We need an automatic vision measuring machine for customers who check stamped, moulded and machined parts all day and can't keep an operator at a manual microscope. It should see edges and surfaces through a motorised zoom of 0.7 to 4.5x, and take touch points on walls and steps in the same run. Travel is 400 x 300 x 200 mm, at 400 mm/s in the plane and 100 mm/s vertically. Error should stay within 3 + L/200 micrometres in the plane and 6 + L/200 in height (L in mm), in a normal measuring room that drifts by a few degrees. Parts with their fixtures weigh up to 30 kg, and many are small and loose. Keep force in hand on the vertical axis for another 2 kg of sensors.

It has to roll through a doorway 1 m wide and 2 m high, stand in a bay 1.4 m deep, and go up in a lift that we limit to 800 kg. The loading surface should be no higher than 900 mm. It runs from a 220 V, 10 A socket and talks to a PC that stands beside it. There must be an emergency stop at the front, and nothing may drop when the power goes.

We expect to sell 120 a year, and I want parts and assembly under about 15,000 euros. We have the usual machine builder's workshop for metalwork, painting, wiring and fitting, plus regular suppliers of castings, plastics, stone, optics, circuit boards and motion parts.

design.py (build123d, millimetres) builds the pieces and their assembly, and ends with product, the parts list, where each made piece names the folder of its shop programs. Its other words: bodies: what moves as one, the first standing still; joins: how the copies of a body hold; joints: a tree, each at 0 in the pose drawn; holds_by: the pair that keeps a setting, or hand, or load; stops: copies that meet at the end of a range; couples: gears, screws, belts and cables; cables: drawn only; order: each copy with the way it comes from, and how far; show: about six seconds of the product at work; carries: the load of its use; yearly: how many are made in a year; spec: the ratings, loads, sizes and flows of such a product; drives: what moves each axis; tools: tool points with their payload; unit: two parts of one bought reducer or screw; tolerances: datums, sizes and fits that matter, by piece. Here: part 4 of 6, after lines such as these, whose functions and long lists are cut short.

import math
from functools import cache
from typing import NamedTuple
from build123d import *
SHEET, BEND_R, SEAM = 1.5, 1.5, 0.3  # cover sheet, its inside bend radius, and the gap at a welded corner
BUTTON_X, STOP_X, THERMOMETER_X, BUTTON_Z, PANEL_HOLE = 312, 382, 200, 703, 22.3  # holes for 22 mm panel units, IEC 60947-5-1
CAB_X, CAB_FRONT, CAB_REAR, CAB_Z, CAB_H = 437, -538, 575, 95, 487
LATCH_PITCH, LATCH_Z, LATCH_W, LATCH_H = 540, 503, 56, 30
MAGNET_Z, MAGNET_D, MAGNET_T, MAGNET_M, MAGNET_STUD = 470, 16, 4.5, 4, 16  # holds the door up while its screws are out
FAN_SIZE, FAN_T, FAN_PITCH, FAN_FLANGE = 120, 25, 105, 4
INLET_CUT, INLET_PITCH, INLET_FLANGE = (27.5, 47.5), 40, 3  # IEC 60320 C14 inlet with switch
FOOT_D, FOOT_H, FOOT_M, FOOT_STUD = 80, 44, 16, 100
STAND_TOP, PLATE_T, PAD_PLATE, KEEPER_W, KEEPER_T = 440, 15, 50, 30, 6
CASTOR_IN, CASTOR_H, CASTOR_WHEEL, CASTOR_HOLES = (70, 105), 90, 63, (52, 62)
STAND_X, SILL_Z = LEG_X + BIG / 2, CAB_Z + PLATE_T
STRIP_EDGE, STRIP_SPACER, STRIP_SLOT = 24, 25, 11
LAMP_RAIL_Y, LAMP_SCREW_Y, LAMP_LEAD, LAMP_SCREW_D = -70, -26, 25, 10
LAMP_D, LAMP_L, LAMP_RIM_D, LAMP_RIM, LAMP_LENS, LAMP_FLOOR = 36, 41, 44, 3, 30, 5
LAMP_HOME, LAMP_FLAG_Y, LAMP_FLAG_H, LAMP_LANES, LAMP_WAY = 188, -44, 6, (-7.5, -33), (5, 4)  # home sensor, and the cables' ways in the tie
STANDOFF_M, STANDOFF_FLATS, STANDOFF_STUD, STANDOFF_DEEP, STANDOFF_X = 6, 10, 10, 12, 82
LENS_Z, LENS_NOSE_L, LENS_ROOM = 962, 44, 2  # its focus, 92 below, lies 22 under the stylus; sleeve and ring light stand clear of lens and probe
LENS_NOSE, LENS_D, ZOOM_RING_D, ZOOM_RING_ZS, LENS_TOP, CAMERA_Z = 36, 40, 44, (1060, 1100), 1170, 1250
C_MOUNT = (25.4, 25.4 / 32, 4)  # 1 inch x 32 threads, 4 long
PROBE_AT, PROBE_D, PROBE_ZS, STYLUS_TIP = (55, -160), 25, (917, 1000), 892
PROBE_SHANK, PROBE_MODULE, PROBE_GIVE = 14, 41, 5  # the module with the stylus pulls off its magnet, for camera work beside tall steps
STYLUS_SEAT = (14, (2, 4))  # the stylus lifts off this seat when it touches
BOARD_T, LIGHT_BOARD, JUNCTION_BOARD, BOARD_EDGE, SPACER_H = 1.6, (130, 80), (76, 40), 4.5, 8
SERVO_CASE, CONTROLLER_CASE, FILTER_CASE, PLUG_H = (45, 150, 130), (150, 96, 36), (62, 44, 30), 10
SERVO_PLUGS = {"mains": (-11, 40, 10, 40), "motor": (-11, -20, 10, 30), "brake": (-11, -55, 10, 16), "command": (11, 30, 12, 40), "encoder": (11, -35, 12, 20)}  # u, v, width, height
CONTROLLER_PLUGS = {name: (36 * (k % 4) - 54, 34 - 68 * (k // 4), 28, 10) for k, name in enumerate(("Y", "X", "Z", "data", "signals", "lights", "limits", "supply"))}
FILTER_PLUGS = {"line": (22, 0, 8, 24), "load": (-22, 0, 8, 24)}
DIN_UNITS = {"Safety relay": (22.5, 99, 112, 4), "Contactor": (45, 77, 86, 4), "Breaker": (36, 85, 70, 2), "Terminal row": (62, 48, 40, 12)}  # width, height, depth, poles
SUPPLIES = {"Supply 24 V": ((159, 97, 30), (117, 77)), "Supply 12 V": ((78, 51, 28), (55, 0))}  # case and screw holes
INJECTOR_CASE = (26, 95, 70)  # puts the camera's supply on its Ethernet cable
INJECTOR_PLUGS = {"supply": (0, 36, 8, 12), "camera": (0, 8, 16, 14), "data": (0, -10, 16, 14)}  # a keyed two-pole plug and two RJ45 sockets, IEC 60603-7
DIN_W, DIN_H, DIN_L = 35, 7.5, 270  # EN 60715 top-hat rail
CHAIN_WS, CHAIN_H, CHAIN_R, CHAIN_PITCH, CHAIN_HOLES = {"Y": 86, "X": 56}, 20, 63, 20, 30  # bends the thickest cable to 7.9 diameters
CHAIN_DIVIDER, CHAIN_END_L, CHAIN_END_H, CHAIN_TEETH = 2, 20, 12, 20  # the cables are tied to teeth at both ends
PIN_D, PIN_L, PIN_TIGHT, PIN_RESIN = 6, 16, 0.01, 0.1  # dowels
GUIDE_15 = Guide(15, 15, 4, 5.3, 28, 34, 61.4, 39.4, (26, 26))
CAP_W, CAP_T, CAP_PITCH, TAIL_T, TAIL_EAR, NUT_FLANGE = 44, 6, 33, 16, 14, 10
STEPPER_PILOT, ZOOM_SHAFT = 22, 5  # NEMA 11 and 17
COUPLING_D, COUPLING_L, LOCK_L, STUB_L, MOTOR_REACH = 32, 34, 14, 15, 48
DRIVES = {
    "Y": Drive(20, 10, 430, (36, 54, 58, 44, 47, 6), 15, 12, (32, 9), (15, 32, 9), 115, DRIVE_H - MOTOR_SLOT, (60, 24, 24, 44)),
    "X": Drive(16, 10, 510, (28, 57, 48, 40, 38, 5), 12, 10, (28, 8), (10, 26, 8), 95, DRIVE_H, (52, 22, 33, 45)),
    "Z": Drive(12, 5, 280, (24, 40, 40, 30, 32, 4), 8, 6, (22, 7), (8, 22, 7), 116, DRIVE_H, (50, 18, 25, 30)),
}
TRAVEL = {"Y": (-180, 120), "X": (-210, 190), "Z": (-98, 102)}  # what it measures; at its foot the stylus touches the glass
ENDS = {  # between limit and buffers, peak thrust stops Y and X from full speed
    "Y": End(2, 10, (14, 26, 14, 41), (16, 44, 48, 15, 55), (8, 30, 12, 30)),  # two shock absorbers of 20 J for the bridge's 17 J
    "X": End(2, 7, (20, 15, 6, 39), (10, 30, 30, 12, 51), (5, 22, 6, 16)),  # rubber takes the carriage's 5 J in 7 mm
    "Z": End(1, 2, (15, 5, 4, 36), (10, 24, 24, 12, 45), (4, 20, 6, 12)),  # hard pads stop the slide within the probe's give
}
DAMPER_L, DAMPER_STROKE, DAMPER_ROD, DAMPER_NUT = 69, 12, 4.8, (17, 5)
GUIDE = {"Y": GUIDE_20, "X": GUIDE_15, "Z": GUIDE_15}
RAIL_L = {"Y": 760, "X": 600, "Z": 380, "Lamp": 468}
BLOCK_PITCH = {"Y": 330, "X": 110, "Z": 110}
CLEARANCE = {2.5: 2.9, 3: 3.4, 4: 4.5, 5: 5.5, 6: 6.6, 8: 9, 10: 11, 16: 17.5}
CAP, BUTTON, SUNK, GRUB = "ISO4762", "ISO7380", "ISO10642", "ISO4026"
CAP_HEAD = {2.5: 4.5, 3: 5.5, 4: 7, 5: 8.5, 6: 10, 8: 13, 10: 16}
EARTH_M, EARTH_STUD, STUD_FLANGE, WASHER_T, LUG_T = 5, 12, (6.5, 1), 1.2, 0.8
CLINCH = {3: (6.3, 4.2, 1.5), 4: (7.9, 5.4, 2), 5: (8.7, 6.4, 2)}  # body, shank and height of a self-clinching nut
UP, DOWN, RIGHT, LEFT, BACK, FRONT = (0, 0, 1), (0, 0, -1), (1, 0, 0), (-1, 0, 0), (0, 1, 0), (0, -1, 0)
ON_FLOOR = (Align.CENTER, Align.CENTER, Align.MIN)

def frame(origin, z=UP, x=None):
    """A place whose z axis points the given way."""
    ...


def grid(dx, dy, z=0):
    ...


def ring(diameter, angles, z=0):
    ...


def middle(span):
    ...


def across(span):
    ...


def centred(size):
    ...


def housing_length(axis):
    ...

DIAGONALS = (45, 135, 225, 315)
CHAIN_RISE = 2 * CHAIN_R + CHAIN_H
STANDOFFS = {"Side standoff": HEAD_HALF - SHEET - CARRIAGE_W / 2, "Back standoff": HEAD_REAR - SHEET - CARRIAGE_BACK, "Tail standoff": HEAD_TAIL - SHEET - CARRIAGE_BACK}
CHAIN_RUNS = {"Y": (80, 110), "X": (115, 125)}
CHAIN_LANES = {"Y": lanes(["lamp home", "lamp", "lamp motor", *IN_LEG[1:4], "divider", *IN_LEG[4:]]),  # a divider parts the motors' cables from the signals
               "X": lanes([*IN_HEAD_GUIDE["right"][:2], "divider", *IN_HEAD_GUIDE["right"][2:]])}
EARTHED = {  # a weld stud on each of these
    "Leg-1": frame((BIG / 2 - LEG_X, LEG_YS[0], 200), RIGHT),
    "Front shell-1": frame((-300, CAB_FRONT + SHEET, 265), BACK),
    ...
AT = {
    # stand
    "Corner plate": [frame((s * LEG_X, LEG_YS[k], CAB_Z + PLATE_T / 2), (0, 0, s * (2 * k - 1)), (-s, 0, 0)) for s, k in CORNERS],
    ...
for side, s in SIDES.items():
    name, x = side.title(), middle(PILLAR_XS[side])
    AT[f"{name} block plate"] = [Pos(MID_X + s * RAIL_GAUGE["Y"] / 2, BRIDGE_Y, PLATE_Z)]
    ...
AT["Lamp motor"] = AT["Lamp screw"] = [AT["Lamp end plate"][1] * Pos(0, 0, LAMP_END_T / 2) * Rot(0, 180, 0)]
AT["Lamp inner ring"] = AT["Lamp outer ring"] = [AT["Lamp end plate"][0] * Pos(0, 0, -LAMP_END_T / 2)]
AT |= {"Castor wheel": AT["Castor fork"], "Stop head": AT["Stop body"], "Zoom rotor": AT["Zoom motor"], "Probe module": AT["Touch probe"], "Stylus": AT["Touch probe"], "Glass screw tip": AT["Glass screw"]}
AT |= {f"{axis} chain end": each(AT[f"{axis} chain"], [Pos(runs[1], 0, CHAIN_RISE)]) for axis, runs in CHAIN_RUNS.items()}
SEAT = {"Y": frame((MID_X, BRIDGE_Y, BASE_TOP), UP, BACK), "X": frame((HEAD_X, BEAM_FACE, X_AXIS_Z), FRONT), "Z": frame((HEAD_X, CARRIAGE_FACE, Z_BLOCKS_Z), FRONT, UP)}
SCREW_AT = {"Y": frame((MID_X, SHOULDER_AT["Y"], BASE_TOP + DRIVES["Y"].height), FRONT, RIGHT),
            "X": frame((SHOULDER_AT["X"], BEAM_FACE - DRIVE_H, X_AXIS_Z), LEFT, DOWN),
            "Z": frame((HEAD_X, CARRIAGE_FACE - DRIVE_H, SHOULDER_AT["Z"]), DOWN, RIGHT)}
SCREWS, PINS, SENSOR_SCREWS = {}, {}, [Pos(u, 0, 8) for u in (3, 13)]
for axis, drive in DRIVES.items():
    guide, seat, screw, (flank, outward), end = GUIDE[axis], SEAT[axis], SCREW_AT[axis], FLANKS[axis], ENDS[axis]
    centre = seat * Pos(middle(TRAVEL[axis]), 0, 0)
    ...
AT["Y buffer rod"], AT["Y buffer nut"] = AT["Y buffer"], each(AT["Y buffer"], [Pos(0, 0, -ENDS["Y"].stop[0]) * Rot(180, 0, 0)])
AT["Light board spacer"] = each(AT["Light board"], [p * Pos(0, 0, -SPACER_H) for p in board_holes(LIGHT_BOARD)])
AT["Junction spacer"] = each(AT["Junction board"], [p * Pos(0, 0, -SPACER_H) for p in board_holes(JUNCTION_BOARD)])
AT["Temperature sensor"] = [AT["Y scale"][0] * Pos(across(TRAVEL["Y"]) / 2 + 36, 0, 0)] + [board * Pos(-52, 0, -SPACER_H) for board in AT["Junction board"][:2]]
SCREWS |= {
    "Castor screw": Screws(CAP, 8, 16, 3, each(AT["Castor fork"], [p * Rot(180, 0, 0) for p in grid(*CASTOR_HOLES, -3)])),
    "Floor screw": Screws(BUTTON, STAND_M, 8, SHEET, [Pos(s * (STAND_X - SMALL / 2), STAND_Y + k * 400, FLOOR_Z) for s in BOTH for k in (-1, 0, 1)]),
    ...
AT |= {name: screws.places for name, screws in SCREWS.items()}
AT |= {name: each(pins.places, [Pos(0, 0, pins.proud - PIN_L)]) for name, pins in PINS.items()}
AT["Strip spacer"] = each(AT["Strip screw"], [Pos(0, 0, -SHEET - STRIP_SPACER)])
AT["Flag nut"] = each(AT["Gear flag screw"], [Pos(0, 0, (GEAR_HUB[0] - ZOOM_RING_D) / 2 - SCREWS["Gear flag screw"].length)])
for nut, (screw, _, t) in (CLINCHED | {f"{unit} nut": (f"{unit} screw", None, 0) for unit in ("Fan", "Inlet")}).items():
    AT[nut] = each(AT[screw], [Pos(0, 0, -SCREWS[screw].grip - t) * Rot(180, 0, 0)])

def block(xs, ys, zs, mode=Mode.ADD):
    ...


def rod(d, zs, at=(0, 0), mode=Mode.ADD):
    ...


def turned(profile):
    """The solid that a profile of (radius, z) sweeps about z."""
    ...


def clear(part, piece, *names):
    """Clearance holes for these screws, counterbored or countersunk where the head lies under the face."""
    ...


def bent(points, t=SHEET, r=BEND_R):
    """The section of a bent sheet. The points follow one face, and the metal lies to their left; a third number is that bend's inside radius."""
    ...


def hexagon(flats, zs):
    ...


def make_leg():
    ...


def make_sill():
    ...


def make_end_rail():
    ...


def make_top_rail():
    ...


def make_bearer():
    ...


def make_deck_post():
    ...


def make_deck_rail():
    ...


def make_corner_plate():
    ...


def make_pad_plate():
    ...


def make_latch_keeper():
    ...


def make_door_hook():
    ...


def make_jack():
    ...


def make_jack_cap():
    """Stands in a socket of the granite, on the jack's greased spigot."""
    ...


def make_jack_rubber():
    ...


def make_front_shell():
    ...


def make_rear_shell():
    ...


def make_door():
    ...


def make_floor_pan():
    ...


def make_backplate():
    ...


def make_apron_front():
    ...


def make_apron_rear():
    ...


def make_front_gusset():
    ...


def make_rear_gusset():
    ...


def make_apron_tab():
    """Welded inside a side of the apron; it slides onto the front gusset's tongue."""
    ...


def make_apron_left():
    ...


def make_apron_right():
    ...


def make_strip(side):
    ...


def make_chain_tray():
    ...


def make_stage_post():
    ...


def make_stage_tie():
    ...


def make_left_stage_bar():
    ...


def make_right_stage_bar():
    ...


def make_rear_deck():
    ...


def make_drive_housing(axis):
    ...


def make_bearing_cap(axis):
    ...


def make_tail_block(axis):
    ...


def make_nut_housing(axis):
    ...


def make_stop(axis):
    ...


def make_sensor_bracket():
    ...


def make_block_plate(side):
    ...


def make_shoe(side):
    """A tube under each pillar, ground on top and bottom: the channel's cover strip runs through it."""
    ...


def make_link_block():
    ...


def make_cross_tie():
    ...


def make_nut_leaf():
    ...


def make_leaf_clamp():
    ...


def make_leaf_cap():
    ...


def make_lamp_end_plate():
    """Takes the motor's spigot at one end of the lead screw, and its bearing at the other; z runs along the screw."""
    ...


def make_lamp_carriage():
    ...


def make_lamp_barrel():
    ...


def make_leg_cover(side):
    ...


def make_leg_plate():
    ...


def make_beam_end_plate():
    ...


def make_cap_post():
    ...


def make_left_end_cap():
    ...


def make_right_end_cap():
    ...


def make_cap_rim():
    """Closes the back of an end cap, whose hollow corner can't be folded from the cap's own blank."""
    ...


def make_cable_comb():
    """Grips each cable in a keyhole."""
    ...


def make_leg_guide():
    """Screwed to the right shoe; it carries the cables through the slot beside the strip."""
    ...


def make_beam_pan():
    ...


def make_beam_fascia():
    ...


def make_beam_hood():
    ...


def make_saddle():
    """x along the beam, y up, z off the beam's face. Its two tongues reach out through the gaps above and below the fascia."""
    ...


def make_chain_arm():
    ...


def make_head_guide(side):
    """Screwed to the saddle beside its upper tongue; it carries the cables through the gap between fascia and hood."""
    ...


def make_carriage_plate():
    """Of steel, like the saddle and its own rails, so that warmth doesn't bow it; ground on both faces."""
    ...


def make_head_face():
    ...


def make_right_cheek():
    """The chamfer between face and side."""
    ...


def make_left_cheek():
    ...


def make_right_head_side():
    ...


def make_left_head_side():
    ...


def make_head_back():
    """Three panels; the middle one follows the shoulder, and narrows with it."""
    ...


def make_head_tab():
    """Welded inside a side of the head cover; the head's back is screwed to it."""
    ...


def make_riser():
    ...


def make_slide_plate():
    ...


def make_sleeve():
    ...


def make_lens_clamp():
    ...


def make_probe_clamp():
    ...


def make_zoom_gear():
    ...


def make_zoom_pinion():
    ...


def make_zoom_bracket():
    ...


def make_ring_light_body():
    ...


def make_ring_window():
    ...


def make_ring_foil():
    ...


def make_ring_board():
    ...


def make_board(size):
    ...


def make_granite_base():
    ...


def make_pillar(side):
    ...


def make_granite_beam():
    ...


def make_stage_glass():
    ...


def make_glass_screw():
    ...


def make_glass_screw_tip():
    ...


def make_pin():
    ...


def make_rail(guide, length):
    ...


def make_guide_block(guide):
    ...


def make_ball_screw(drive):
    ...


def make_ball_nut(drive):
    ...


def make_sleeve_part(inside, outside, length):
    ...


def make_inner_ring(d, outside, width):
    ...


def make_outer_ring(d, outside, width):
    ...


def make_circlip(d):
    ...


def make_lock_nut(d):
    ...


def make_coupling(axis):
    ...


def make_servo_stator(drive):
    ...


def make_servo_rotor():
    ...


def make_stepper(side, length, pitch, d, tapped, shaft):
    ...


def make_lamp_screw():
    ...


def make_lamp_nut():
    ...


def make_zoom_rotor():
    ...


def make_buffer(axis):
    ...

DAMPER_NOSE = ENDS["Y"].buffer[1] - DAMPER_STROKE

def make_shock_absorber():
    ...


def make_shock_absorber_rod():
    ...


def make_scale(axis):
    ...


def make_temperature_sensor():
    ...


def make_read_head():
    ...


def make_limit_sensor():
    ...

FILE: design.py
def make_lens_barrel():
    low, high, top, camera = [z - LENS_Z for z in (*ZOOM_RING_ZS, LENS_TOP, CAMERA_Z)]
    r, inner, mount = LENS_D / 2, LENS_D / 2 - 2, C_MOUNT[0] / 2
    with BuildPart() as lens:
        add(turned([(0, 3), (13, 3), (15, 0), (LENS_NOSE / 2, 0), (LENS_NOSE / 2, LENS_NOSE_L), (r, LENS_NOSE_L), (r, low - 0.05), (inner, low - 0.05), (inner, high + 0.05), (r, high + 0.05),
                    (r, top), (15, top + 6), (15, camera), (mount, camera), (mount, camera + C_MOUNT[2]), (0, camera + C_MOUNT[2])]))
    return lens.part


def make_camera():
    with BuildPart() as camera:
        rod(32, (0, 10))
        block(centred(44), centred(44), (10, 58))
        fillet(camera.edges().filter_by(Axis.Z).filter_by(lambda e: e.length > 20), 3)
        block(centred(16), centred(14), (58, 66))  # RJ45 socket: data, and supply by PoE
        rod(C_MOUNT[0], (0, 8), mode=Mode.SUBTRACT)
    return camera.part


def make_touch_probe():
    r, top = PROBE_D / 2, across(PROBE_ZS)
    with BuildPart() as probe:
        add(turned([(0, PROBE_MODULE), (r - 1, PROBE_MODULE), (r, PROBE_MODULE + 1), (r, top), (PROBE_SHANK / 2, top), (PROBE_SHANK / 2, top + 28), (0, top + 28)]))
    return probe.part


def make_probe_module():
    r, collar = PROBE_D / 2, 12
    with BuildPart() as module:
        add(turned([(0, 0), (r - 2, 0), (r - 1, 1), (r - 1, collar - 2), (r - 2, collar - 2), (r - 2, collar), (r, collar + 1), (r, PROBE_MODULE - 1), (r - 1, PROBE_MODULE), (0, PROBE_MODULE)]))
        rod(8.1, (0, STYLUS_SEAT[1][0]), mode=Mode.SUBTRACT)
        rod(STYLUS_SEAT[0] + 0.1, (STYLUS_SEAT[1][0], STYLUS_SEAT[1][1] + PROBE_GIVE), mode=Mode.SUBTRACT)
    return module.part


def make_stylus():
    tip = STYLUS_TIP - PROBE_ZS[0]
    with BuildPart() as stylus:
        add(turned([(0, 4), (4, 4), (4, -4), (2, -7), (2, -11), (0.9, -14), (0.9, tip + 2), (0, tip + 2)]))
        rod(*STYLUS_SEAT)
        with Locations((0, 0, tip + 1.5)):
            Sphere(1.5)
    return stylus.part


def make_lamp_led():
    with BuildPart() as led:
        hexagon(20, (0, 1.6))
        rod(6, (1.6, 5))
    return led.part


def make_lamp_lens():
    with BuildPart() as lens:
        with BuildSketch(Plane.XZ):
            with BuildLine():
                Polyline((0, 6), (0, 0), (LAMP_LENS / 2, 0), (LAMP_LENS / 2, 2))
                TangentArc((0, 6), (LAMP_LENS / 2, 2), tangent=(1, 0))
            make_face()
        revolve(axis=Axis.Z)
    return lens.part


def tie_teeth(width, start):
    """The teeth on a chain's end bracket that the cables are tied to."""
    block((start, start + CHAIN_TEETH), centred(width), (0, 2))
    with Locations((start + CHAIN_TEETH, 0, 0)), GridLocations(1, 10, 1, int(width // 10) - 1):
        Box(2 * CHAIN_TEETH - 8, 4, 4, mode=Mode.SUBTRACT)


def make_chain(axis):
    (lower, upper), mid, width = CHAIN_RUNS[axis], CHAIN_RISE / 2, CHAIN_WS[axis]
    divider = CHAIN_LANES[axis]["divider"] * (-1 if axis == "Y" else 1)
    with BuildPart() as chain:
        for y, size, wall, mode in ((0, width, 0, Mode.ADD), (0, width - 6, 2, Mode.SUBTRACT), (divider, CHAIN_DIVIDER, 0, Mode.ADD)):
            line = [(lower, wall), (wall - mid, wall), (wall - mid, CHAIN_RISE - wall), (upper, CHAIN_RISE - wall)]
            extrude(Plane.XZ.offset(-y) * bent([(*p, CHAIN_R - CHAIN_H / 2 + wall - 0.5) for p in line[::-1]], CHAIN_H - 2 * wall), amount=size / 2, both=True, mode=mode)
        gaps = [Pos(x, 0, z) for run, z in ((lower, CHAIN_H / 2), (upper, CHAIN_RISE - CHAIN_H / 2)) for x in range(CHAIN_PITCH // 2, run - 8, CHAIN_PITCH)]
        gaps += [Pos(0, 0, mid) * Rot(0, a, 0) * Pos(0, 0, -CHAIN_R) for a in range(9, 180, 18)]
        with Locations(*gaps):
            Box(9, width - 6, CHAIN_H + 4, mode=Mode.SUBTRACT)
        block((lower, lower + 14), centred(width), (0, 2))  # bracket of the fixed end
        tie_teeth(width, lower + 14)
        clear(chain, f"{axis} chain", f"{axis} chain screw")
    return chain.part


def make_chain_end(axis):
    """The bracket of a chain's moving end; the last link hangs under it."""
    with BuildPart() as end:
        block((-CHAIN_END_L, 0), centred(CHAIN_WS[axis]), (0, CHAIN_END_H))
        tie_teeth(CHAIN_WS[axis], 0)
        clear(end, f"{axis} chain end", f"{axis} chain end screw")
    return end.part


# ---------------------------------------------------------------- bought: feet, latches, panel units, electrics

def make_levelling_foot():
    r = FOOT_D / 2
    with BuildPart() as foot:
        add(turned([(0, 0), (r - 2, 0), (r - 2, 3), (r, 3), (r, 15), (r - 3, 19), (16, 31), (10, 33), (10, 36), (0, 36)]))  # on its rubber sole
        hexagon(27, (36, FOOT_H))
        rod(FOOT_M, (FOOT_H, FOOT_H + FOOT_STUD))
    return foot.part


CASTOR_AXLE = (-22, 0, CASTOR_WHEEL / 2 - CASTOR_H)


def make_castor_fork():
    with BuildPart() as fork:
        with BuildSketch():
            RectangleRounded(CASTOR_HOLES[0] + 18, CASTOR_HOLES[1] + 18, 6)
            with Locations(*grid(*CASTOR_HOLES)):
                Circle(CLEARANCE[8] / 2, mode=Mode.SUBTRACT)
        extrude(amount=-3)
        rod(54, (-14, -3))
        with BuildSketch(Plane.XZ):
            Polygon((-24, -14), (-34, CASTOR_AXLE[2] - 8), (-14, CASTOR_AXLE[2] - 10), (22, -24), (22, -14), align=None)
        extrude(amount=21, both=True)
        block(centred(80), centred(35), (-CASTOR_H, -18), Mode.SUBTRACT)
        with Locations(frame(CASTOR_AXLE, BACK)):
            rod(10, centred(46))
        extrude(Plane.XZ * bent([(20, -16), (20, -56), (34, -60)], 3, 3), amount=14, both=True)  # brake pedal
    return fork.part


def make_castor_wheel():
    r = CASTOR_WHEEL / 2
    with BuildPart() as wheel:
        with Locations(frame(CASTOR_AXLE, BACK)):
            add(turned([(5.05, -17), (r - 4, -17), (r, -12), (r, 12), (r - 4, 17), (5.05, 17)]))
    return wheel.part


def make_door_latch():
    with BuildPart() as latch:
        with BuildSketch():
            RectangleRounded(LATCH_W, LATCH_H, 3)
        extrude(amount=2)
        block(centred(LATCH_W - 10), centred(LATCH_H - 6.4), (STAND_X + KEEPER_T - CAB_X, 0))
        block(centred(LATCH_W - 24), centred(LATCH_H - 5), (-SHEET - 2, -SHEET))  # barbs
        block(centred(LATCH_W - 16), centred(LATCH_H - 11), (-8, 2), Mode.SUBTRACT)
        rod(16, (-8, 1))
        clear(latch, "Door latch", "Latch screw")
    return latch.part


def make_door_magnet():
    with BuildPart() as magnet:
        rod(MAGNET_D, (-MAGNET_T, 0))
        rod(MAGNET_M, (-MAGNET_T - MAGNET_STUD, -MAGNET_T))
    return magnet.part


def make_reset_button():
    with BuildPart() as button:
        add(turned([(0, -30), (11, -30), (11, 0), (17, 0), (17, 2), (14, 5), (10, 5), (10, 3), (9, 3), (9, 6), (0, 7)]))
        block(centred(2), centred(10), (5.5, 7), Mode.SUBTRACT)
    return button.part


def make_stop_guard():
    with BuildPart() as guard:
        add(turned([(PANEL_HOLE / 2, 0), (34, 0), (34, 32), (31, 32), (30, 2), (PANEL_HOLE / 2, 2)]))
        with BuildSketch():
            RectangleRounded(48, 64, 6)
        extrude(amount=10)
        rod(44, (2, 10), mode=Mode.SUBTRACT)
        rod(PANEL_HOLE, (0, 2), mode=Mode.SUBTRACT)
        block(centred(52), centred(68), (0, 32), Mode.INTERSECT)
        with BuildSketch(Plane.YZ):  # two hoods, open at both sides for the hand
            Polygon((-14, 10), (14, 10), (28, 32), (-28, 32), align=None)
        extrude(amount=40, both=True, mode=Mode.SUBTRACT)
    return guard.part


def make_stop_body():
    with BuildPart() as body:
        rod(22, (-45, 0))
        rod(29.5, (0, 11))
        rod(16.2, (-5, 11), mode=Mode.SUBTRACT)
    return body.part


def make_stop_head():
    with BuildPart() as head:
        add(turned([(0, 0), (8, 0), (8, 16), (14, 16), (14, 20), (20, 22), (20, 31), (16, 36), (0, 38)]))
    return head.part


def make_fan():
    with BuildPart() as fan:
        block(centred(FAN_SIZE), centred(FAN_SIZE), (0, FAN_T))
        fillet(fan.edges().filter_by(Axis.Z), 6)
        block(centred(FAN_SIZE), centred(FAN_SIZE), (FAN_FLANGE, FAN_T - FAN_FLANGE), Mode.SUBTRACT)  # open corners
        rod(FAN_SIZE - 0.5, (0, FAN_T))
        rod(FAN_SIZE - 4.4, (0, FAN_T), mode=Mode.SUBTRACT)
        rod(42, (0, FAN_T - 2))
        with Locations(*ring(FAN_SIZE / 2 + 20, DIAGONALS, 1.5)):
            Box(FAN_SIZE / 2 - 18, 4, 3)
        with Locations(*[p * Rot(35, 0, 0) for p in ring(74, range(0, 357, 51), 14)]):
            Box(36, 24, 1.5)
        with Locations(*grid(FAN_PITCH, FAN_PITCH)):
            rod(4.3, (0, FAN_T), mode=Mode.SUBTRACT)
    return fan.part


def make_mains_inlet():
    with BuildPart() as inlet:
        block(centred(INLET_CUT[0] - 1), centred(INLET_CUT[1] - 1), (-24, 0))
        block(centred(31), centred(51.5), (0, INLET_FLANGE))
        block(centred(INLET_PITCH + 10), centred(12), (0, INLET_FLANGE))
        block(centred(23), (-21, -6), (-14, INLET_FLANGE), Mode.SUBTRACT)
        block(centred(18), (8, 20), (INLET_FLANGE, 6))  # rocker
        clear(inlet, "Mains inlet", "Inlet screw")
    return inlet.part


def make_thermometer_socket():
    """Takes the plug of the thermometer that is laid on a part."""
    with BuildPart() as socket:
        rod(22, (-26, 0))
        rod(28, (0, 3))
        rod(12, (-10, 3), mode=Mode.SUBTRACT)
    return socket.part


def make_data_socket():
    with BuildPart() as socket:
        rod(22, (-26, 0))
        rod(28, (0, 3))
        block(centred(12), centred(9), (-10, 3), Mode.SUBTRACT)
    return socket.part


def cased(part, piece, size, ears, plugs):
    """A unit's case on the backplate, with its screw ears and the sockets (u, v, width, height) on its face."""
    Box(*size, align=ON_FLOOR)
    Box(*ears, 3, align=ON_FLOOR)
    for u, v, w, h in plugs.values():
        block((u - w / 2, u + w / 2), (v - h / 2, v + h / 2), (size[2], size[2] + PLUG_H))
    clear(part, piece, "Drive screw")


def make_servo_drive():
    with BuildPart() as drive:
        cased(drive, "Servo drive", SERVO_CASE, (20, 178), SERVO_PLUGS)
        with GridLocations(1, 12, 1, 11), Locations((22.5, 0, 40)):  # heat sink
            Box(16, 6, 70, mode=Mode.SUBTRACT)
    return drive.part


def make_motion_controller():
    with BuildPart() as controller:
        cased(controller, "Motion controller", CONTROLLER_CASE, (178, 40), CONTROLLER_PLUGS)
    return controller.part


def make_mains_filter():
    with BuildPart() as unit:
        cased(unit, "Mains filter", FILTER_CASE, (88, 20), FILTER_PLUGS)
    return unit.part


def make_supply(size, holes):
    with BuildPart() as supply:
        Box(*size, align=ON_FLOOR)
        block((size[0] / 2 - 17, size[0] / 2), centred(size[1]), (15, size[2]), Mode.SUBTRACT)  # terminals
        with Locations((-8, 0, size[2])), GridLocations(10, 1, int(size[0] // 14), 1):
            Box(4, size[1] - 16, 4, mode=Mode.SUBTRACT)
        with Locations(*grid(*holes)):
            rod(3, (0, 4), mode=Mode.SUBTRACT)
    return supply.part


def make_din_rail():
    with BuildPart() as rail:
        half = [(13.5, 0), (13.5, DIN_H - 1), (DIN_W / 2, DIN_H - 1), (DIN_W / 2, DIN_H), (12.5, DIN_H), (12.5, 1)]
        with BuildSketch(Plane.YZ):
            Polygon(*half, *[(-y, z) for y, z in half[::-1]], align=None)
        extrude(amount=DIN_L / 2, both=True)
        clear(rail, "DIN rail", "DIN rail screw")
    return rail.part


def rail_clip(width):
    """The groove by which a unit clips over the rail's lips."""
    block(centred(width), centred(DIN_W - 1.2), (0, DIN_H), Mode.SUBTRACT)
    block(centred(width), centred(DIN_W + 0.1), (DIN_H - 1.05, DIN_H), Mode.SUBTRACT)


def make_din_unit(width, height, depth, poles):
    with BuildPart() as unit:
        block(centred(width), centred(height), (DIN_H - 4, DIN_H + 0.6 * depth))
        block(centred(width), centred(height / 2), (DIN_H, DIN_H + depth))
        rail_clip(width)
        with Locations((0, 0, DIN_H + 0.6 * depth)), GridLocations(width / poles, 0.75 * height, poles, 2):
            Cylinder(2, 8, mode=Mode.SUBTRACT)
    return unit.part


def make_poe_injector():
    width, height, depth = INJECTOR_CASE
    face = DIN_H + depth
    with BuildPart() as injector:
        block(centred(width), centred(height), (DIN_H - 4, face))
        rail_clip(width)
        for u, v, w, h in INJECTOR_PLUGS.values():
            block((u - w / 2, u + w / 2), (v - h / 2, v + h / 2), (face, face + PLUG_H))
    return injector.part


def make_standoff(length):
    with BuildPart() as standoff:
        hexagon(STANDOFF_FLATS, (0, length))
        rod(STANDOFF_M, (-STANDOFF_STUD, 0))
        rod(STANDOFF_M, (length - STANDOFF_DEEP, length), mode=Mode.SUBTRACT)
    return standoff.part


def make_hex_nut(d, flats, height):
    with BuildPart() as nut:
        hexagon(flats, (0, height))
        rod(d, (0, height), mode=Mode.SUBTRACT)
    return nut.part


def make_insert_nut(d, flats, metal, height):
    with BuildPart() as nut:
        hexagon(flats, (0, metal))
        rod(0.92 * flats, (metal, height))  # nylon insert
        rod(d, (0, height), mode=Mode.SUBTRACT)
    return nut.part


def make_earth_stud():
    with BuildPart() as stud:
        rod(EARTH_M, (0, EARTH_STUD))
        chamfer(stud.edges().sort_by(Axis.Z)[-1], 0.6)
    return stud.part


def make_weld_stud():
    with BuildPart() as stud:
        add(make_earth_stud())
        rod(STUD_FLANGE[0], (0, STUD_FLANGE[1]))
    return stud.part


def make_earth_lug():
    with BuildPart() as lug:
        rod(9.5, (0, LUG_T))
        block(centred(4), (0, 18), (0, LUG_T))
        with Locations(frame((0, 0, 2.5), BACK)):
            rod(4.5, (8, 18))  # crimp barrel
        rod(EARTH_M + 0.3, (0, LUG_T), mode=Mode.SUBTRACT)
    return lug.part

@cache
def make_clinch_nut(d):
    body, shank, height = CLINCH[d]
    with BuildPart() as nut:
        rod(body, (0, height))
        rod(shank, (-0.9, 0))
        rod(d, (-0.9, height), mode=Mode.SUBTRACT)
    return nut.part


@cache
def make_screw(head, d, length):
    r, key = d / 2, round(0.8 * d * 2) / 2 if head == CAP else 0.55 * d
    crown = {CAP: lambda: [(r, 0), (CAP_HEAD[d] / 2, 0), (CAP_HEAD[d] / 2, 0.9 * d), (CAP_HEAD[d] / 2 - 0.1 * d, d)],
             BUTTON: lambda: [(r, 0), (0.88 * d, 0), (0.88 * d, 0.1 * d), (0.7 * d, 0.38 * d), (0.4 * d, 0.55 * d)],
             SUNK: lambda: [(r, -0.62 * d), (1.12 * d, 0)], GRUB: lambda: [(r, 0)]}[head]()
    top = crown[-1][1]
    with BuildPart() as screw:
        add(turned([(0, -length), (0.8 * r, -length), (r, 0.2 * r - length), *crown, (0, top)]))
        with BuildSketch(Plane.XY.offset(top)):
            RegularPolygon(key / 2, 6, major_radius=False)
        extrude(amount=-0.45 * d, mode=Mode.SUBTRACT)
    return screw.part


def screws(name):
    head, d, length, _, places = SCREWS[name]
    return [place * make_screw(head, d, length) for place in places]


def copies(piece, name):
    return [place * piece for place in AT[name]]


if __name__ == "__main__":
    assembly = Compound(children=[
        *copies(make_corner_plate(), "Corner plate"),  # Corner plate
        *copies(make_leg(), "Leg"),  # Leg
        *copies(make_sill(), "Sill"),  # Sill
        *copies(make_end_rail(), "End rail"),  # End rail
        *copies(make_top_rail(), "Top rail"),  # Top rail
        *copies(make_bearer(), "Bearer"),  # Bearer
        *copies(make_deck_post(), "Deck post"),  # Deck post
        *copies(make_deck_rail(), "Deck rail"),  # Deck rail
        *copies(make_pad_plate(), "Pad plate"),  # Pad plate
        *copies(make_latch_keeper(), "Latch keeper"),  # Latch keeper
        *copies(make_door_hook(), "Door hook"),  # Door hook
        *copies(make_levelling_foot(), "Levelling foot"),  # Levelling foot
        *copies(make_hex_nut(FOOT_M, 24, 8), "Foot nut"),  # Foot nut
        *copies(make_castor_fork(), "Castor fork"),  # Castor fork
        *copies(make_castor_wheel(), "Castor wheel"),  # Castor wheel
        *copies(make_jack(), "Jack"),  # Jack
        *copies(make_jack_cap(), "Jack cap"),  # Jack cap
        *copies(make_jack_rubber(), "Jack rubber"),  # Jack rubber
        *copies(make_hex_nut(FOOT_M, 24, 8), "Jack nut"),  # Jack nut
        *copies(make_floor_pan(), "Floor pan"),  # Floor pan
        *copies(make_front_shell(), "Front shell"),  # Front shell
        *copies(make_rear_shell(), "Rear shell"),  # Rear shell
        *copies(make_door(), "Door"),  # Door
        *copies(make_door_latch(), "Door latch"),  # Door latch
        *copies(make_door_magnet(), "Door magnet"),  # Door magnet
        *copies(make_hex_nut(MAGNET_M, 7, 3.2), "Magnet nut"),  # Magnet nut
        *copies(make_apron_front(), "Apron front"),  # Apron front
        *copies(make_apron_rear(), "Apron rear"),  # Apron rear
        *copies(make_apron_left(), "Apron left"),  # Apron left
        *copies(make_apron_right(), "Apron right"),  # Apron right
        *copies(make_front_gusset(), "Front gusset"),  # Front gusset
        *copies(make_rear_gusset(), "Rear gusset"),  # Rear gusset
        *copies(make_apron_tab(), "Apron tab"),  # Apron tab
        *copies(make_reset_button(), "Reset button"),  # Reset button
        *copies(make_hex_nut(22, 27, 4), "Reset nut"),  # Reset nut
        *copies(make_stop_guard(), "Stop guard"),  # Stop guard
        *copies(make_stop_body(), "Stop body"),  # Stop body
        *copies(make_stop_head(), "Stop head"),  # Stop head
        *copies(make_hex_nut(22, 27, 4), "Stop nut"),  # Stop nut
        *copies(make_thermometer_socket(), "Thermometer socket"),  # Thermometer socket
        *copies(make_hex_nut(22, 27, 4), "Thermometer nut"),  # Thermometer nut
        *copies(make_fan(), "Fan"),  # Fan
        *copies(make_insert_nut(4, 7, 3.2, 5), "Fan nut"),  # Fan nut
        *copies(make_mains_inlet(), "Mains inlet"),  # Mains inlet
        *copies(make_insert_nut(3, 5.5, 2.4, 4), "Inlet nut"),  # Inlet nut
        *copies(make_data_socket(), "Data socket"),  # Data socket
        *copies(make_hex_nut(22, 27, 4), "Data socket nut"),  # Data socket nut
        *copies(make_backplate(), "Backplate"),  # Backplate
        *copies(make_servo_drive(), "Servo drive"),  # Servo drive
        *copies(make_motion_controller(), "Motion controller"),  # Motion controller
        *copies(make_board(LIGHT_BOARD), "Light board"),  # Light board
        *copies(make_sleeve_part(3.2, 6, SPACER_H), "Light board spacer"),  # Light board spacer
        *copies(make_supply(*SUPPLIES["Supply 24 V"]), "Supply 24 V"),  # Supply 24 V
        *copies(make_supply(*SUPPLIES["Supply 12 V"]), "Supply 12 V"),  # Supply 12 V
        *copies(make_earth_stud(), "Earth stud"),  # Earth stud
        *copies(make_weld_stud(), "Weld stud"),  # Weld stud
        *copies(make_sleeve_part(5.1, 9.2, WASHER_T), "Earth washer"),  # Earth washer
        *copies(make_earth_lug(), "Earth lug"),  # Earth lug
        *copies(make_hex_nut(EARTH_M, 8, 4.7), "Earth nut"),  # Earth nut
        *copies(make_mains_filter(), "Mains filter"),  # Mains filter
        *copies(make_din_rail(), "DIN rail"),  # DIN rail
        *copies(make_din_unit(*DIN_UNITS["Safety relay"]), "Safety relay"),  # Safety relay
        *copies(make_din_unit(*DIN_UNITS["Contactor"]), "Contactor"),  # Contactor
        *copies(make_din_unit(*DIN_UNITS["Breaker"]), "Breaker"),  # Breaker
        *copies(make_din_unit(*DIN_UNITS["Terminal row"]), "Terminal row"),  # Terminal row
        *copies(make_poe_injector(), "PoE injector"),  # PoE injector
        *copies(make_board(JUNCTION_BOARD), "Junction board"),  # Junction board
        *copies(make_sleeve_part(3.2, 6, SPACER_H), "Junction spacer"),  # Junction spacer
        *copies(make_temperature_sensor(), "Temperature sensor"),  # Temperature sensor
        *copies(make_granite_base(), "Granite base"),  # Granite base
        *copies(make_strip("left"), "Left strip"),  # Left strip
        *copies(make_strip("right"), "Right strip"),  # Right strip
        *copies(make_sleeve_part(4.2, 8, STRIP_SPACER), "Strip spacer"),  # Strip spacer
        *copies(make_chain_tray(), "Chain tray"),  # Chain tray
        *copies(make_chain("Y"), "Y chain"),  # Y chain
        *copies(make_chain_end("Y"), "Y chain end"),  # Y chain end
        *copies(make_leg_guide(), "Leg guide"),  # Leg guide
        *copies(make_stage_post(), "Stage post"),  # Stage post
        *copies(make_stage_tie(), "Stage tie"),  # Stage tie
        *copies(make_left_stage_bar(), "Left stage bar"),  # Left stage bar
        *copies(make_right_stage_bar(), "Right stage bar"),  # Right stage bar
        *copies(make_stage_glass(), "Stage glass"),  # Stage glass
        *copies(make_glass_screw(), "Glass screw"),  # Glass screw
        *copies(make_glass_screw_tip(), "Glass screw tip"),  # Glass screw tip
        *copies(make_rear_deck(), "Rear deck"),  # Rear deck
        *copies(make_rail(GUIDE["Y"], RAIL_L["Y"]), "Y rail"),  # Y rail
        *copies(make_guide_block(GUIDE["Y"]), "Y block"),  # Y block
        *copies(make_stop("Y"), "Y stop"),  # Y stop
        *copies(make_shock_absorber(), "Y buffer"),  # Y buffer
        *copies(make_shock_absorber_rod(), "Y buffer rod"),  # Y buffer rod
        *copies(make_hex_nut(ENDS["Y"].buffer[2], *DAMPER_NUT), "Y buffer nut"),  # Y buffer nut
        *copies(make_sensor_bracket(), "Y sensor bracket"),  # Y sensor bracket
        *copies(make_read_head(), "Y read head"),  # Y read head
        *copies(make_scale("Y"), "Y scale"),  # Y scale
        *copies(make_limit_sensor(), "Y limit sensor"),  # Y limit sensor
        *copies(make_ball_screw(DRIVES["Y"]), "Y ball screw"),  # Y ball screw
        *copies(make_ball_nut(DRIVES["Y"]), "Y ball nut"),  # Y ball nut
        *copies(make_nut_housing("Y"), "Y nut housing"),  # Y nut housing
        *copies(make_drive_housing("Y"), "Y drive housing"),  # Y drive housing
        *copies(make_bearing_cap("Y"), "Y bearing cap"),  # Y bearing cap
        *copies(make_inner_ring(DRIVES["Y"].journal, *DRIVES["Y"].bearing), "Y thrust inner ring"),  # Y thrust inner ring
        *copies(make_outer_ring(DRIVES["Y"].journal, *DRIVES["Y"].bearing), "Y thrust outer ring"),  # Y thrust outer ring
        *copies(make_lock_nut(DRIVES["Y"].journal), "Y lock nut"),  # Y lock nut
        *copies(make_coupling("Y"), "Y coupling"),  # Y coupling
        *copies(make_servo_stator(DRIVES["Y"]), "Y motor"),  # Y motor
        *copies(make_servo_rotor(), "Y rotor"),  # Y rotor
        *copies(make_tail_block("Y"), "Y tail block"),  # Y tail block
        *copies(make_inner_ring(*DRIVES["Y"].tail), "Y tail inner ring"),  # Y tail inner ring
        *copies(make_outer_ring(*DRIVES["Y"].tail), "Y tail outer ring"),  # Y tail outer ring
        *copies(make_circlip(DRIVES["Y"].tail[0]), "Y circlip"),  # Y circlip
        *copies(make_rail(GUIDE["X"], RAIL_L["X"]), "X rail"),  # X rail
        *copies(make_guide_block(GUIDE["X"]), "X block"),  # X block
        *copies(make_stop("X"), "X stop"),  # X stop
        *copies(make_buffer("X"), "X buffer"),  # X buffer
        *copies(make_sensor_bracket(), "X sensor bracket"),  # X sensor bracket
        *copies(make_read_head(), "X read head"),  # X read head
        *copies(make_scale("X"), "X scale"),  # X scale
        *copies(make_limit_sensor(), "X limit sensor"),  # X limit sensor
        *copies(make_ball_screw(DRIVES["X"]), "X ball screw"),  # X ball screw
        *copies(make_ball_nut(DRIVES["X"]), "X ball nut"),  # X ball nut
        *copies(make_nut_housing("X"), "X nut housing"),  # X nut housing
        *copies(make_drive_housing("X"), "X drive housing"),  # X drive housing
        *copies(make_bearing_cap("X"), "X bearing cap"),  # X bearing cap
        *copies(make_inner_ring(DRIVES["X"].journal, *DRIVES["X"].bearing), "X thrust inner ring"),  # X thrust inner ring
        *copies(make_outer_ring(DRIVES["X"].journal, *DRIVES["X"].bearing), "X thrust outer ring"),  # X thrust outer ring
        *copies(make_lock_nut(DRIVES["X"].journal), "X lock nut"),  # X lock nut
        *copies(make_coupling("X"), "X coupling"),  # X coupling
        *copies(make_servo_stator(DRIVES["X"]), "X motor"),  # X motor
        *copies(make_servo_rotor(), "X rotor"),  # X rotor
        *copies(make_tail_block("X"), "X tail block"),  # X tail block
        *copies(make_inner_ring(*DRIVES["X"].tail), "X tail inner ring"),  # X tail inner ring
        *copies(make_outer_ring(*DRIVES["X"].tail), "X tail outer ring"),  # X tail outer ring
        *copies(make_circlip(DRIVES["X"].tail[0]), "X circlip"),  # X circlip
        *copies(make_rail(GUIDE["Z"], RAIL_L["Z"]), "Z rail"),  # Z rail
        *copies(make_guide_block(GUIDE["Z"]), "Z block"),  # Z block
        *copies(make_stop("Z"), "Z stop"),  # Z stop
        *copies(make_buffer("Z"), "Z buffer"),  # Z buffer
        *copies(make_sensor_bracket(), "Z sensor bracket"),  # Z sensor bracket
        *copies(make_read_head(), "Z read head"),  # Z read head
        *copies(make_scale("Z"), "Z scale"),  # Z scale
        *copies(make_limit_sensor(), "Z limit sensor"),  # Z limit sensor
        *copies(make_ball_screw(DRIVES["Z"]), "Z ball screw"),  # Z ball screw
        *copies(make_ball_nut(DRIVES["Z"]), "Z ball nut"),  # Z ball nut
        *copies(make_nut_housing("Z"), "Z nut housing"),  # Z nut housing
        *copies(make_drive_housing("Z"), "Z drive housing"),  # Z drive housing
        *copies(make_bearing_cap("Z"), "Z bearing cap"),  # Z bearing cap
        *copies(make_inner_ring(DRIVES["Z"].journal, *DRIVES["Z"].bearing), "Z thrust inner ring"),  # Z thrust inner ring
        *copies(make_outer_ring(DRIVES["Z"].journal, *DRIVES["Z"].bearing), "Z thrust outer ring"),  # Z thrust outer ring
        *copies(make_lock_nut(DRIVES["Z"].journal), "Z lock nut"),  # Z lock nut
        *copies(make_coupling("Z"), "Z coupling"),  # Z coupling
        *copies(make_servo_stator(DRIVES["Z"]), "Z motor"),  # Z motor
        *copies(make_servo_rotor(), "Z rotor"),  # Z rotor
        *copies(make_tail_block("Z"), "Z tail block"),  # Z tail block
        *copies(make_inner_ring(*DRIVES["Z"].tail), "Z tail inner ring"),  # Z tail inner ring
        *copies(make_outer_ring(*DRIVES["Z"].tail), "Z tail outer ring"),  # Z tail outer ring
        *copies(make_circlip(DRIVES["Z"].tail[0]), "Z circlip"),  # Z circlip
        *copies(make_block_plate("left"), "Left block plate"),  # Left block plate
        *copies(make_shoe("left"), "Left shoe"),  # Left shoe
        *copies(make_pillar("left"), "Left pillar"),  # Left pillar
        *copies(make_leg_cover("left"), "Left leg cover"),  # Left leg cover
        *copies(make_left_end_cap(), "Left end cap"),  # Left end cap
        *copies(make_block_plate("right"), "Right block plate"),  # Right block plate
        *copies(make_shoe("right"), "Right shoe"),  # Right shoe
        *copies(make_pillar("right"), "Right pillar"),  # Right pillar
        *copies(make_leg_cover("right"), "Right leg cover"),  # Right leg cover
        *copies(make_right_end_cap(), "Right end cap"),  # Right end cap
        *copies(make_link_block(), "Link block"),  # Link block
        *copies(make_cross_tie(), "Cross tie"),  # Cross tie
        *copies(make_nut_leaf(), "Nut leaf"),  # Nut leaf
        *copies(make_leaf_clamp(), "Leaf clamp"),  # Leaf clamp
        *copies(make_leaf_cap(), "Leaf cap"),  # Leaf cap
        *copies(make_rail(GUIDE_15, RAIL_L["Lamp"]), "Lamp rail"),  # Lamp rail
        *copies(make_guide_block(GUIDE_15), "Lamp block"),  # Lamp block
        *copies(make_lamp_end_plate(), "Lamp end plate"),  # Lamp end plate
        *copies(make_stepper(42, 40, 31, 3, 4.5, LAMP_SCREW_D), "Lamp motor"),  # Lamp motor
        *copies(make_lamp_screw(), "Lamp screw"),  # Lamp screw
        *copies(make_inner_ring(8, 22, 7), "Lamp inner ring"),  # Lamp inner ring
        *copies(make_outer_ring(8, 22, 7), "Lamp outer ring"),  # Lamp outer ring
        *copies(make_lamp_carriage(), "Lamp carriage"),  # Lamp carriage
        *copies(make_lamp_nut(), "Lamp nut"),  # Lamp nut
        *copies(make_lamp_barrel(), "Lamp barrel"),  # Lamp barrel
        *copies(make_lamp_led(), "Lamp LED"),  # Lamp LED
        *copies(make_lamp_lens(), "Lamp lens"),  # Lamp lens
        *copies(make_limit_sensor(), "Lamp home sensor"),  # Lamp home sensor
        *copies(make_sleeve_part(5.2, 10, LAMP_FLAG_H), "Lamp flag spacer"),  # Lamp flag spacer
        *copies(make_granite_beam(), "Granite beam"),  # Granite beam
        *copies(make_cable_comb(), "Cable comb"),  # Cable comb
        *copies(make_beam_pan(), "Beam pan"),  # Beam pan
        *copies(make_beam_fascia(), "Beam fascia"),  # Beam fascia
        *copies(make_beam_hood(), "Beam hood"),  # Beam hood
        *copies(make_leg_plate(), "Leg plate"),  # Leg plate
        *copies(make_beam_end_plate(), "Beam end plate"),  # Beam end plate
        *copies(make_cap_post(), "Cap post"),  # Cap post
        *copies(make_cap_rim(), "Left cap rim"),  # Left cap rim
        *copies(make_cap_rim(), "Right cap rim"),  # Right cap rim
        *copies(make_chain("X"), "X chain"),  # X chain
        *copies(make_chain_end("X"), "X chain end"),  # X chain end
        *copies(make_head_guide("left"), "Left head guide"),  # Left head guide
        *copies(make_head_guide("right"), "Right head guide"),  # Right head guide
        *copies(make_saddle(), "Saddle"),  # Saddle
        *copies(make_chain_arm(), "Chain arm"),  # Chain arm
        *copies(make_carriage_plate(), "Carriage plate"),  # Carriage plate
        *copies(make_head_face(), "Head face"),  # Head face
        *copies(make_left_cheek(), "Left cheek"),  # Left cheek
        *copies(make_right_cheek(), "Right cheek"),  # Right cheek
        *copies(make_left_head_side(), "Left head side"),  # Left head side
        *copies(make_right_head_side(), "Right head side"),  # Right head side
        *copies(make_head_tab(), "Head tab"),  # Head tab
        *copies(make_head_back(), "Head back"),  # Head back
        *copies(make_standoff(STANDOFFS["Side standoff"]), "Side standoff"),  # Side standoff
        *copies(make_standoff(STANDOFFS["Back standoff"]), "Back standoff"),  # Back standoff
        *copies(make_standoff(STANDOFFS["Tail standoff"]), "Tail standoff"),  # Tail standoff
        *copies(make_riser(), "Riser"),  # Riser
        *copies(make_slide_plate(), "Slide plate"),  # Slide plate
        *copies(make_sleeve(), "Sleeve"),  # Sleeve
        *copies(make_lens_clamp(), "Lens clamp"),  # Lens clamp
        *copies(make_lens_barrel(), "Lens barrel"),  # Lens barrel
        *copies(make_sleeve_part(LENS_D - 3.9, ZOOM_RING_D, across(ZOOM_RING_ZS)), "Zoom ring"),  # Zoom ring
        *copies(make_camera(), "Camera"),  # Camera
        *copies(make_zoom_gear(), "Zoom gear"),  # Zoom gear
        *copies(make_zoom_pinion(), "Zoom pinion"),  # Zoom pinion
        *copies(make_zoom_bracket(), "Zoom bracket"),  # Zoom bracket
        *copies(make_stepper(28, 51, 23, 2.5, 3.5, ZOOM_SHAFT), "Zoom motor"),  # Zoom motor
        *copies(make_zoom_rotor(), "Zoom rotor"),  # Zoom rotor
        *copies(make_limit_sensor(), "Zoom home sensor"),  # Zoom home sensor
        *copies(make_hex_nut(5, 8, 2.7), "Flag nut"),  # Flag nut
        *copies(make_probe_clamp(), "Probe clamp"),  # Probe clamp
        *copies(make_touch_probe(), "Touch probe"),  # Touch probe
        *copies(make_probe_module(), "Probe module"),  # Probe module
        *copies(make_stylus(), "Stylus"),  # Stylus
        *copies(make_ring_light_body(), "Ring light body"),  # Ring light body
        *copies(make_ring_foil(), "Ring foil"),  # Ring foil
        *copies(make_ring_board(), "Ring board"),  # Ring board
        *copies(make_ring_window(), "Ring window"),  # Ring window
        *copies(make_clinch_nut(5), "Floor nut"),  # Floor nut
        *copies(make_clinch_nut(4), "Fascia nut"),  # Fascia nut
        *copies(make_clinch_nut(4), "Hood nut"),  # Hood nut
        *copies(make_clinch_nut(4), "Pan nut"),  # Pan nut
        *copies(make_clinch_nut(3), "Tray nut"),  # Tray nut
        *copies(make_clinch_nut(4), "Drive nut"),  # Drive nut
        *copies(make_clinch_nut(4), "DIN rail nut"),  # DIN rail nut
        *copies(make_clinch_nut(3), "Light board nut"),  # Light board nut
        *copies(make_clinch_nut(4), "Apron nut"),  # Apron nut
        *copies(make_clinch_nut(4), "Arm nut"),  # Arm nut
        *copies(make_pin(), "Y rail pin"),  # Y rail pin
        *copies(make_pin(), "Y housing pin"),  # Y housing pin
        *copies(make_pin(), "X rail pin"),  # X rail pin
        *copies(make_pin(), "X housing pin"),  # X housing pin
        *copies(make_pin(), "Z rail pin"),  # Z rail pin
        *copies(make_pin(), "Z housing pin"),  # Z housing pin
        *copies(make_pin(), "Y block pin"),  # Y block pin
        *copies(make_pin(), "X block pin"),  # X block pin
        *copies(make_pin(), "Carriage pin"),  # Carriage pin
        *copies(make_pin(), "Slide pin"),  # Slide pin
        *copies(make_pin(), "Left shoe pin"),  # Left shoe pin
        *copies(make_pin(), "Left pillar pin"),  # Left pillar pin
        *copies(make_pin(), "Left beam pin"),  # Left beam pin
        *copies(make_pin(), "Right shoe pin"),  # Right shoe pin
        *copies(make_pin(), "Right pillar pin"),  # Right pillar pin
        *copies(make_pin(), "Right beam pin"),  # Right beam pin
        *screws("Y rail screw"),  # Y rail screw
        *screws("Y stop screw"),  # Y stop screw
        *screws("Y limit screw"),  # Y limit screw
        *screws("Y bracket screw"),  # Y bracket screw
        *screws("Y read head screw"),  # Y read head screw
        *screws("Y housing screw"),  # Y housing screw
        *screws("Y cap screw"),  # Y cap screw
        *screws("Y motor screw"),  # Y motor screw
        *screws("Y tail screw"),  # Y tail screw
        *screws("Y coupling screw"),  # Y coupling screw
        *screws("Y nut screw"),  # Y nut screw
        *screws("X rail screw"),  # X rail screw
        *screws("X stop screw"),  # X stop screw
        *screws("X limit screw"),  # X limit screw
        *screws("X bracket screw"),  # X bracket screw
        *screws("X read head screw"),  # X read head screw
        *screws("X housing screw"),  # X housing screw
        *screws("X cap screw"),  # X cap screw
        *screws("X motor screw"),  # X motor screw
        *screws("X tail screw"),  # X tail screw
        *screws("X coupling screw"),  # X coupling screw
        *screws("X nut screw"),  # X nut screw
        *screws("Z rail screw"),  # Z rail screw
        *screws("Z stop screw"),  # Z stop screw
        *screws("Z limit screw"),  # Z limit screw
        *screws("Z bracket screw"),  # Z bracket screw
        *screws("Z read head screw"),  # Z read head screw
        *screws("Z housing screw"),  # Z housing screw
        *screws("Z cap screw"),  # Z cap screw
        *screws("Z motor screw"),  # Z motor screw
        *screws("Z tail screw"),  # Z tail screw
        *screws("Z coupling screw"),  # Z coupling screw
        *screws("Z nut screw"),  # Z nut screw
        *screws("Castor screw"),  # Castor screw
        *screws("Floor screw"),  # Floor screw
        *screws("Shell screw"),  # Shell screw
        *screws("Latch screw"),  # Latch screw
        *screws("Fan screw"),  # Fan screw
        *screws("Inlet screw"),  # Inlet screw
        *screws("Backplate screw"),  # Backplate screw
        *screws("Backplate top screw"),  # Backplate top screw
        *screws("Drive screw"),  # Drive screw
        *screws("Supply screw"),  # Supply screw
        *screws("DIN rail screw"),  # DIN rail screw
        *screws("Light board screw"),  # Light board screw
        *screws("Junction screw"),  # Junction screw
        *screws("Tray screw"),  # Tray screw
        *screws("Y chain screw"),  # Y chain screw
        *screws("X chain screw"),  # X chain screw
        *screws("Y chain end screw"),  # Y chain end screw
        *screws("X chain end screw"),  # X chain end screw
        *screws("Leg guide screw"),  # Leg guide screw
        *screws("Head guide screw"),  # Head guide screw
        *screws("Chain arm screw"),  # Chain arm screw
        *screws("Strip screw"),  # Strip screw
        *screws("Apron screw"),  # Apron screw
        *screws("Apron side screw"),  # Apron side screw
        *screws("Post screw"),  # Post screw
        *screws("Stage bar screw"),  # Stage bar screw
        *screws("Levelling screw"),  # Levelling screw
        *screws("Deck screw"),  # Deck screw
        *screws("Y block screw"),  # Y block screw
        *screws("Pillar screw"),  # Pillar screw
        *screws("Shoe screw"),  # Shoe screw
        *screws("Tie screw"),  # Tie screw
        *screws("Leaf screw"),  # Leaf screw
        *screws("Y nut housing screw"),  # Y nut housing screw
        *screws("Lamp rail screw"),  # Lamp rail screw
        *screws("Lamp end screw"),  # Lamp end screw
        *screws("Lamp motor screw"),  # Lamp motor screw
        *screws("Lamp block screw"),  # Lamp block screw
        *screws("Lamp nut screw"),  # Lamp nut screw
        *screws("Lamp set screw"),  # Lamp set screw
        *screws("Lamp sensor screw"),  # Lamp sensor screw
        *screws("Lamp flag screw"),  # Lamp flag screw
        *screws("Leg screw"),  # Leg screw
        *screws("Beam screw"),  # Beam screw
        *screws("Pan screw"),  # Pan screw
        *screws("End plate screw"),  # End plate screw
        *screws("Fascia screw"),  # Fascia screw
        *screws("Hood screw"),  # Hood screw
        *screws("Hood back screw"),  # Hood back screw
        *screws("End cap screw"),  # End cap screw
        *screws("X block screw"),  # X block screw
        *screws("X nut housing screw"),  # X nut housing screw
        *screws("Carriage screw"),  # Carriage screw
        *screws("Head side screw"),  # Head side screw
        *screws("Head back screw"),  # Head back screw
        *screws("Head tab screw"),  # Head tab screw
        *screws("Z block screw"),  # Z block screw
        *screws("Slide screw"),  # Slide screw
        *screws("Z nut housing screw"),  # Z nut housing screw
        *screws("Lens clamp screw"),  # Lens clamp screw
        *screws("Lens pinch screw"),  # Lens pinch screw
        *screws("Probe clamp screw"),  # Probe clamp screw
        *screws("Probe pinch screw"),  # Probe pinch screw
        *screws("Zoom bracket screw"),  # Zoom bracket screw
        *screws("Zoom motor screw"),  # Zoom motor screw
        *screws("Gear set screw"),  # Gear set screw
        *screws("Gear flag screw"),  # Gear flag screw
        *screws("Zoom sensor screw"),  # Zoom sensor screw
        *screws("Pinion set screw"),  # Pinion set screw
        *screws("Sleeve screw"),  # Sleeve screw
        *screws("Ring light screw"),  # Ring light screw
        *screws("Ring board screw"),  # Ring board screw
    ])


# ---------------------------------------------------------------- the product

STEEL, SHEET_STEEL, GALVANISED, ALLOY = "mild steel S235", "steel DC01", "galvanised steel DX51D", "aluminium 6061-T6"
SILVER, SLATE, CHARCOAL, BLACK, BLACK_ALLOY = "#cfd0d4 paint", "#3a3a3c paint", "#2a2a2a paint", "#161616 paint", "#1a1a1a anodised aluminium"
AXES = "YXZ"


def named(*pieces):
    """The copies of these pieces; a copy's or a group's own name stands for itself."""
    return [name for piece in pieces for name in ([f"{piece}-{k + 1}" for k in range(len(AT[piece]))] if piece in AT else [piece])]


def some(piece, *numbers):
    return [f"{piece}-{k}" for k in numbers]


def of_axis(axes, *pieces):
    return [f"{axis} {piece}" for axis in axes for piece in pieces]


def made(material, finish, *pieces, folder=None, **more):
    return {piece: {"folder": folder or piece.lower().replace(" ", "_"), "material": material, "finish": finish, **more} for piece in pieces}


def bought(name, material, finish, grams, threads=()):
    return {"bought": name, "material": material, "finish": finish, "grams": grams} | ({"threads": threads} if threads else {})


def joined(kind, first, second, pairs=None):
    """Joins between the copies of two pieces: one to one, all to a single one, or by pairs of numbers."""
    count = max(len(AT[first]), len(AT[second]))
    pairs = pairs or [(k * len(AT[first]) // count + 1, k * len(AT[second]) // count + 1) for k in range(count)]
    return [[f"{first}-{a}", f"{second}-{b}", kind] for a, b in pairs]


def vector(v, scale=1):
    return [round(scale * c, 3) + 0 for c in v]


def put(pieces, way, travel, *then):
    """A step of the assembly; then gives further moves, on the way out."""
    pieces = named(*[pieces] if isinstance(pieces, str) else pieces)
    return [{"put": pieces, "path": [vector(way, travel), *map(vector, then)]} if then else {"put": pieces, "from": vector(way), "travel": travel}]


def axial(piece, travel, numbers=None, sign=1):
    """Steps that bring copies in along their own axes, one step for each direction."""
    ways = {}
    for k in numbers or range(1, len(AT[piece]) + 1):
        ways.setdefault(tuple(vector(AT[piece][k - 1].z_axis.direction, sign)), []).append(f"{piece}-{k}")
    return [step for way, pieces in ways.items() for step in put(pieces, way, travel)]


def screwed(piece, numbers=None):
    return axial(piece, SCREWS[piece].length + 5, numbers)


def group(name, steps, way, travel, *then):
    return [{"group": name, "steps": steps}] + put("@" + name, way, travel, *then)


def first(piece):
    return [{"put": named(piece)}]


def junction(k):
    """Fits junction board k on its two spacers."""
    pair = (2 * k - 1, 2 * k)
    return axial("Junction spacer", 15, pair) + axial("Junction board", 25, [k]) + screwed("Junction screw", pair)


def junction_pieces(k):
    return [f"Junction board-{k}", *some("Junction spacer", 2 * k - 1, 2 * k), *some("Junction screw", 2 * k - 1, 2 * k)]


def earth_point(piece):
    """The stud that is welded on this copy before it is coated, and the washer, lug and nut on it."""
    return [f"{name}-{list(EARTHED).index(piece) + 1}" for name in ("Weld stud", "Earth washer", "Earth lug", "Earth nut")]


def earthed(piece):
    return [step for name in earth_point(piece) for step in put(name, EARTHED[piece].z_axis.direction, 15)]


def axis_steps(axis):
    """Lays the rails, scale, sensors and screw drive of one axis on their seat."""
    off, along, tail = SEAT[axis].z_axis.direction, SEAT[axis].x_axis.direction, SCREW_AT[axis].z_axis.direction
    drive, a = DRIVES[axis], lambda piece: f"{axis} {piece}"
    steps = put([a("rail pin"), a("housing pin")], off, PIN_L) + put(a("rail"), off, 60) + screwed(a("rail screw"))
    for s, numbers in ((-1, (1, 2)), (1, (3, 4))):
        to_end = (RAIL_L[axis] - BLOCK_PITCH[axis] + GUIDE[axis].block_l) / 2 + s * middle(TRAVEL[axis]) + 2
        steps += put(some(a("block"), *numbers), s * along, to_end, 60 * off)
    steps += put([a("scale"), a("limit sensor"), a("stop")], off, 60) + screwed(a("limit screw")) + screwed(a("stop screw"))
    for inward, numbers in ((along, (1, 2)), (-along, (3, 4))):
        if axis == "Y":
            steps += [step for k in numbers for step in put([f"Y buffer-{k}", f"Y buffer rod-{k}"], inward, DAMPER_L - DAMPER_NOSE + 1, 60 * off)]
            steps += put(some("Y buffer nut", *numbers), -inward, DAMPER_L - DAMPER_NOSE - ENDS[axis].stop[0] + 1, 60 * off)
        else:
            steps += put(some(a("buffer"), *numbers), inward, ENDS[axis].stop[0] + 1, 60 * off)
    bearings = [step for k in (2, 1) for step in put(some(a("thrust inner ring"), k) + some(a("thrust outer ring"), k), tail, 30)]
    steps += group(a("fixed end"), first(a("drive housing")) + bearings + put(a("bearing cap"), tail, 15) + screwed(a("cap screw")), off, 90) + screwed(a("housing screw"))
    nut = first(a("ball screw")) + put(a("ball nut"), tail, drive.length + 30) + put(a("nut housing"), tail, drive.length + 30) + screwed(a("nut screw"))
    # the tail bearing is pressed on by its inner ring at the bench, with the screw's drive end on the anvil
    tail_bearing = put([a("tail inner ring"), a("tail outer ring")], tail, 20) + put(a("circlip"), tail, 8)
    steps += group(a("screw"), nut + tail_bearing, tail, housing_length(axis) - MOTOR_REACH + STUB_L + CAP_T + 2, 90 * off)
    steps += put(a("lock nut"), -tail, MOTOR_REACH + LOCK_L + 2, 90 * off) + put(a("coupling"), -tail, MOTOR_REACH + 2, 90 * off)
    steps += put([a("motor"), a("rotor")], -tail, 32, 90 * off) + screwed(a("motor screw")) + screwed(a("coupling screw"))
    return steps + put(a("tail block"), tail, TAIL_T + 2, 90 * off) + screwed(a("tail screw"))


def sensor_steps(axis, k):
    """Fits bracket k of an axis: the first carries the read head, the second is the limit sensors' flag."""
    place, bracket, pair = AT[f"{axis} sensor bracket"][k - 1], f"{axis} sensor bracket-{k}", (2 * k - 1, 2 * k)
    head = put(f"{axis} read head", -place.z_axis.direction, 20) + screwed(f"{axis} read head screw")
    fitted = group(f"{axis} reader", first(bracket) + head, place.y_axis.direction, 30) if k == 1 else put(bracket, place.y_axis.direction, 30)
    return fitted + screwed(f"{axis} bracket screw", pair)

PROBE = f"touch-trigger probe {PROBE_D} mm, 24 V, shank {PROBE_SHANK}, with magnetic stylus module and ruby stylus 3 x 21"
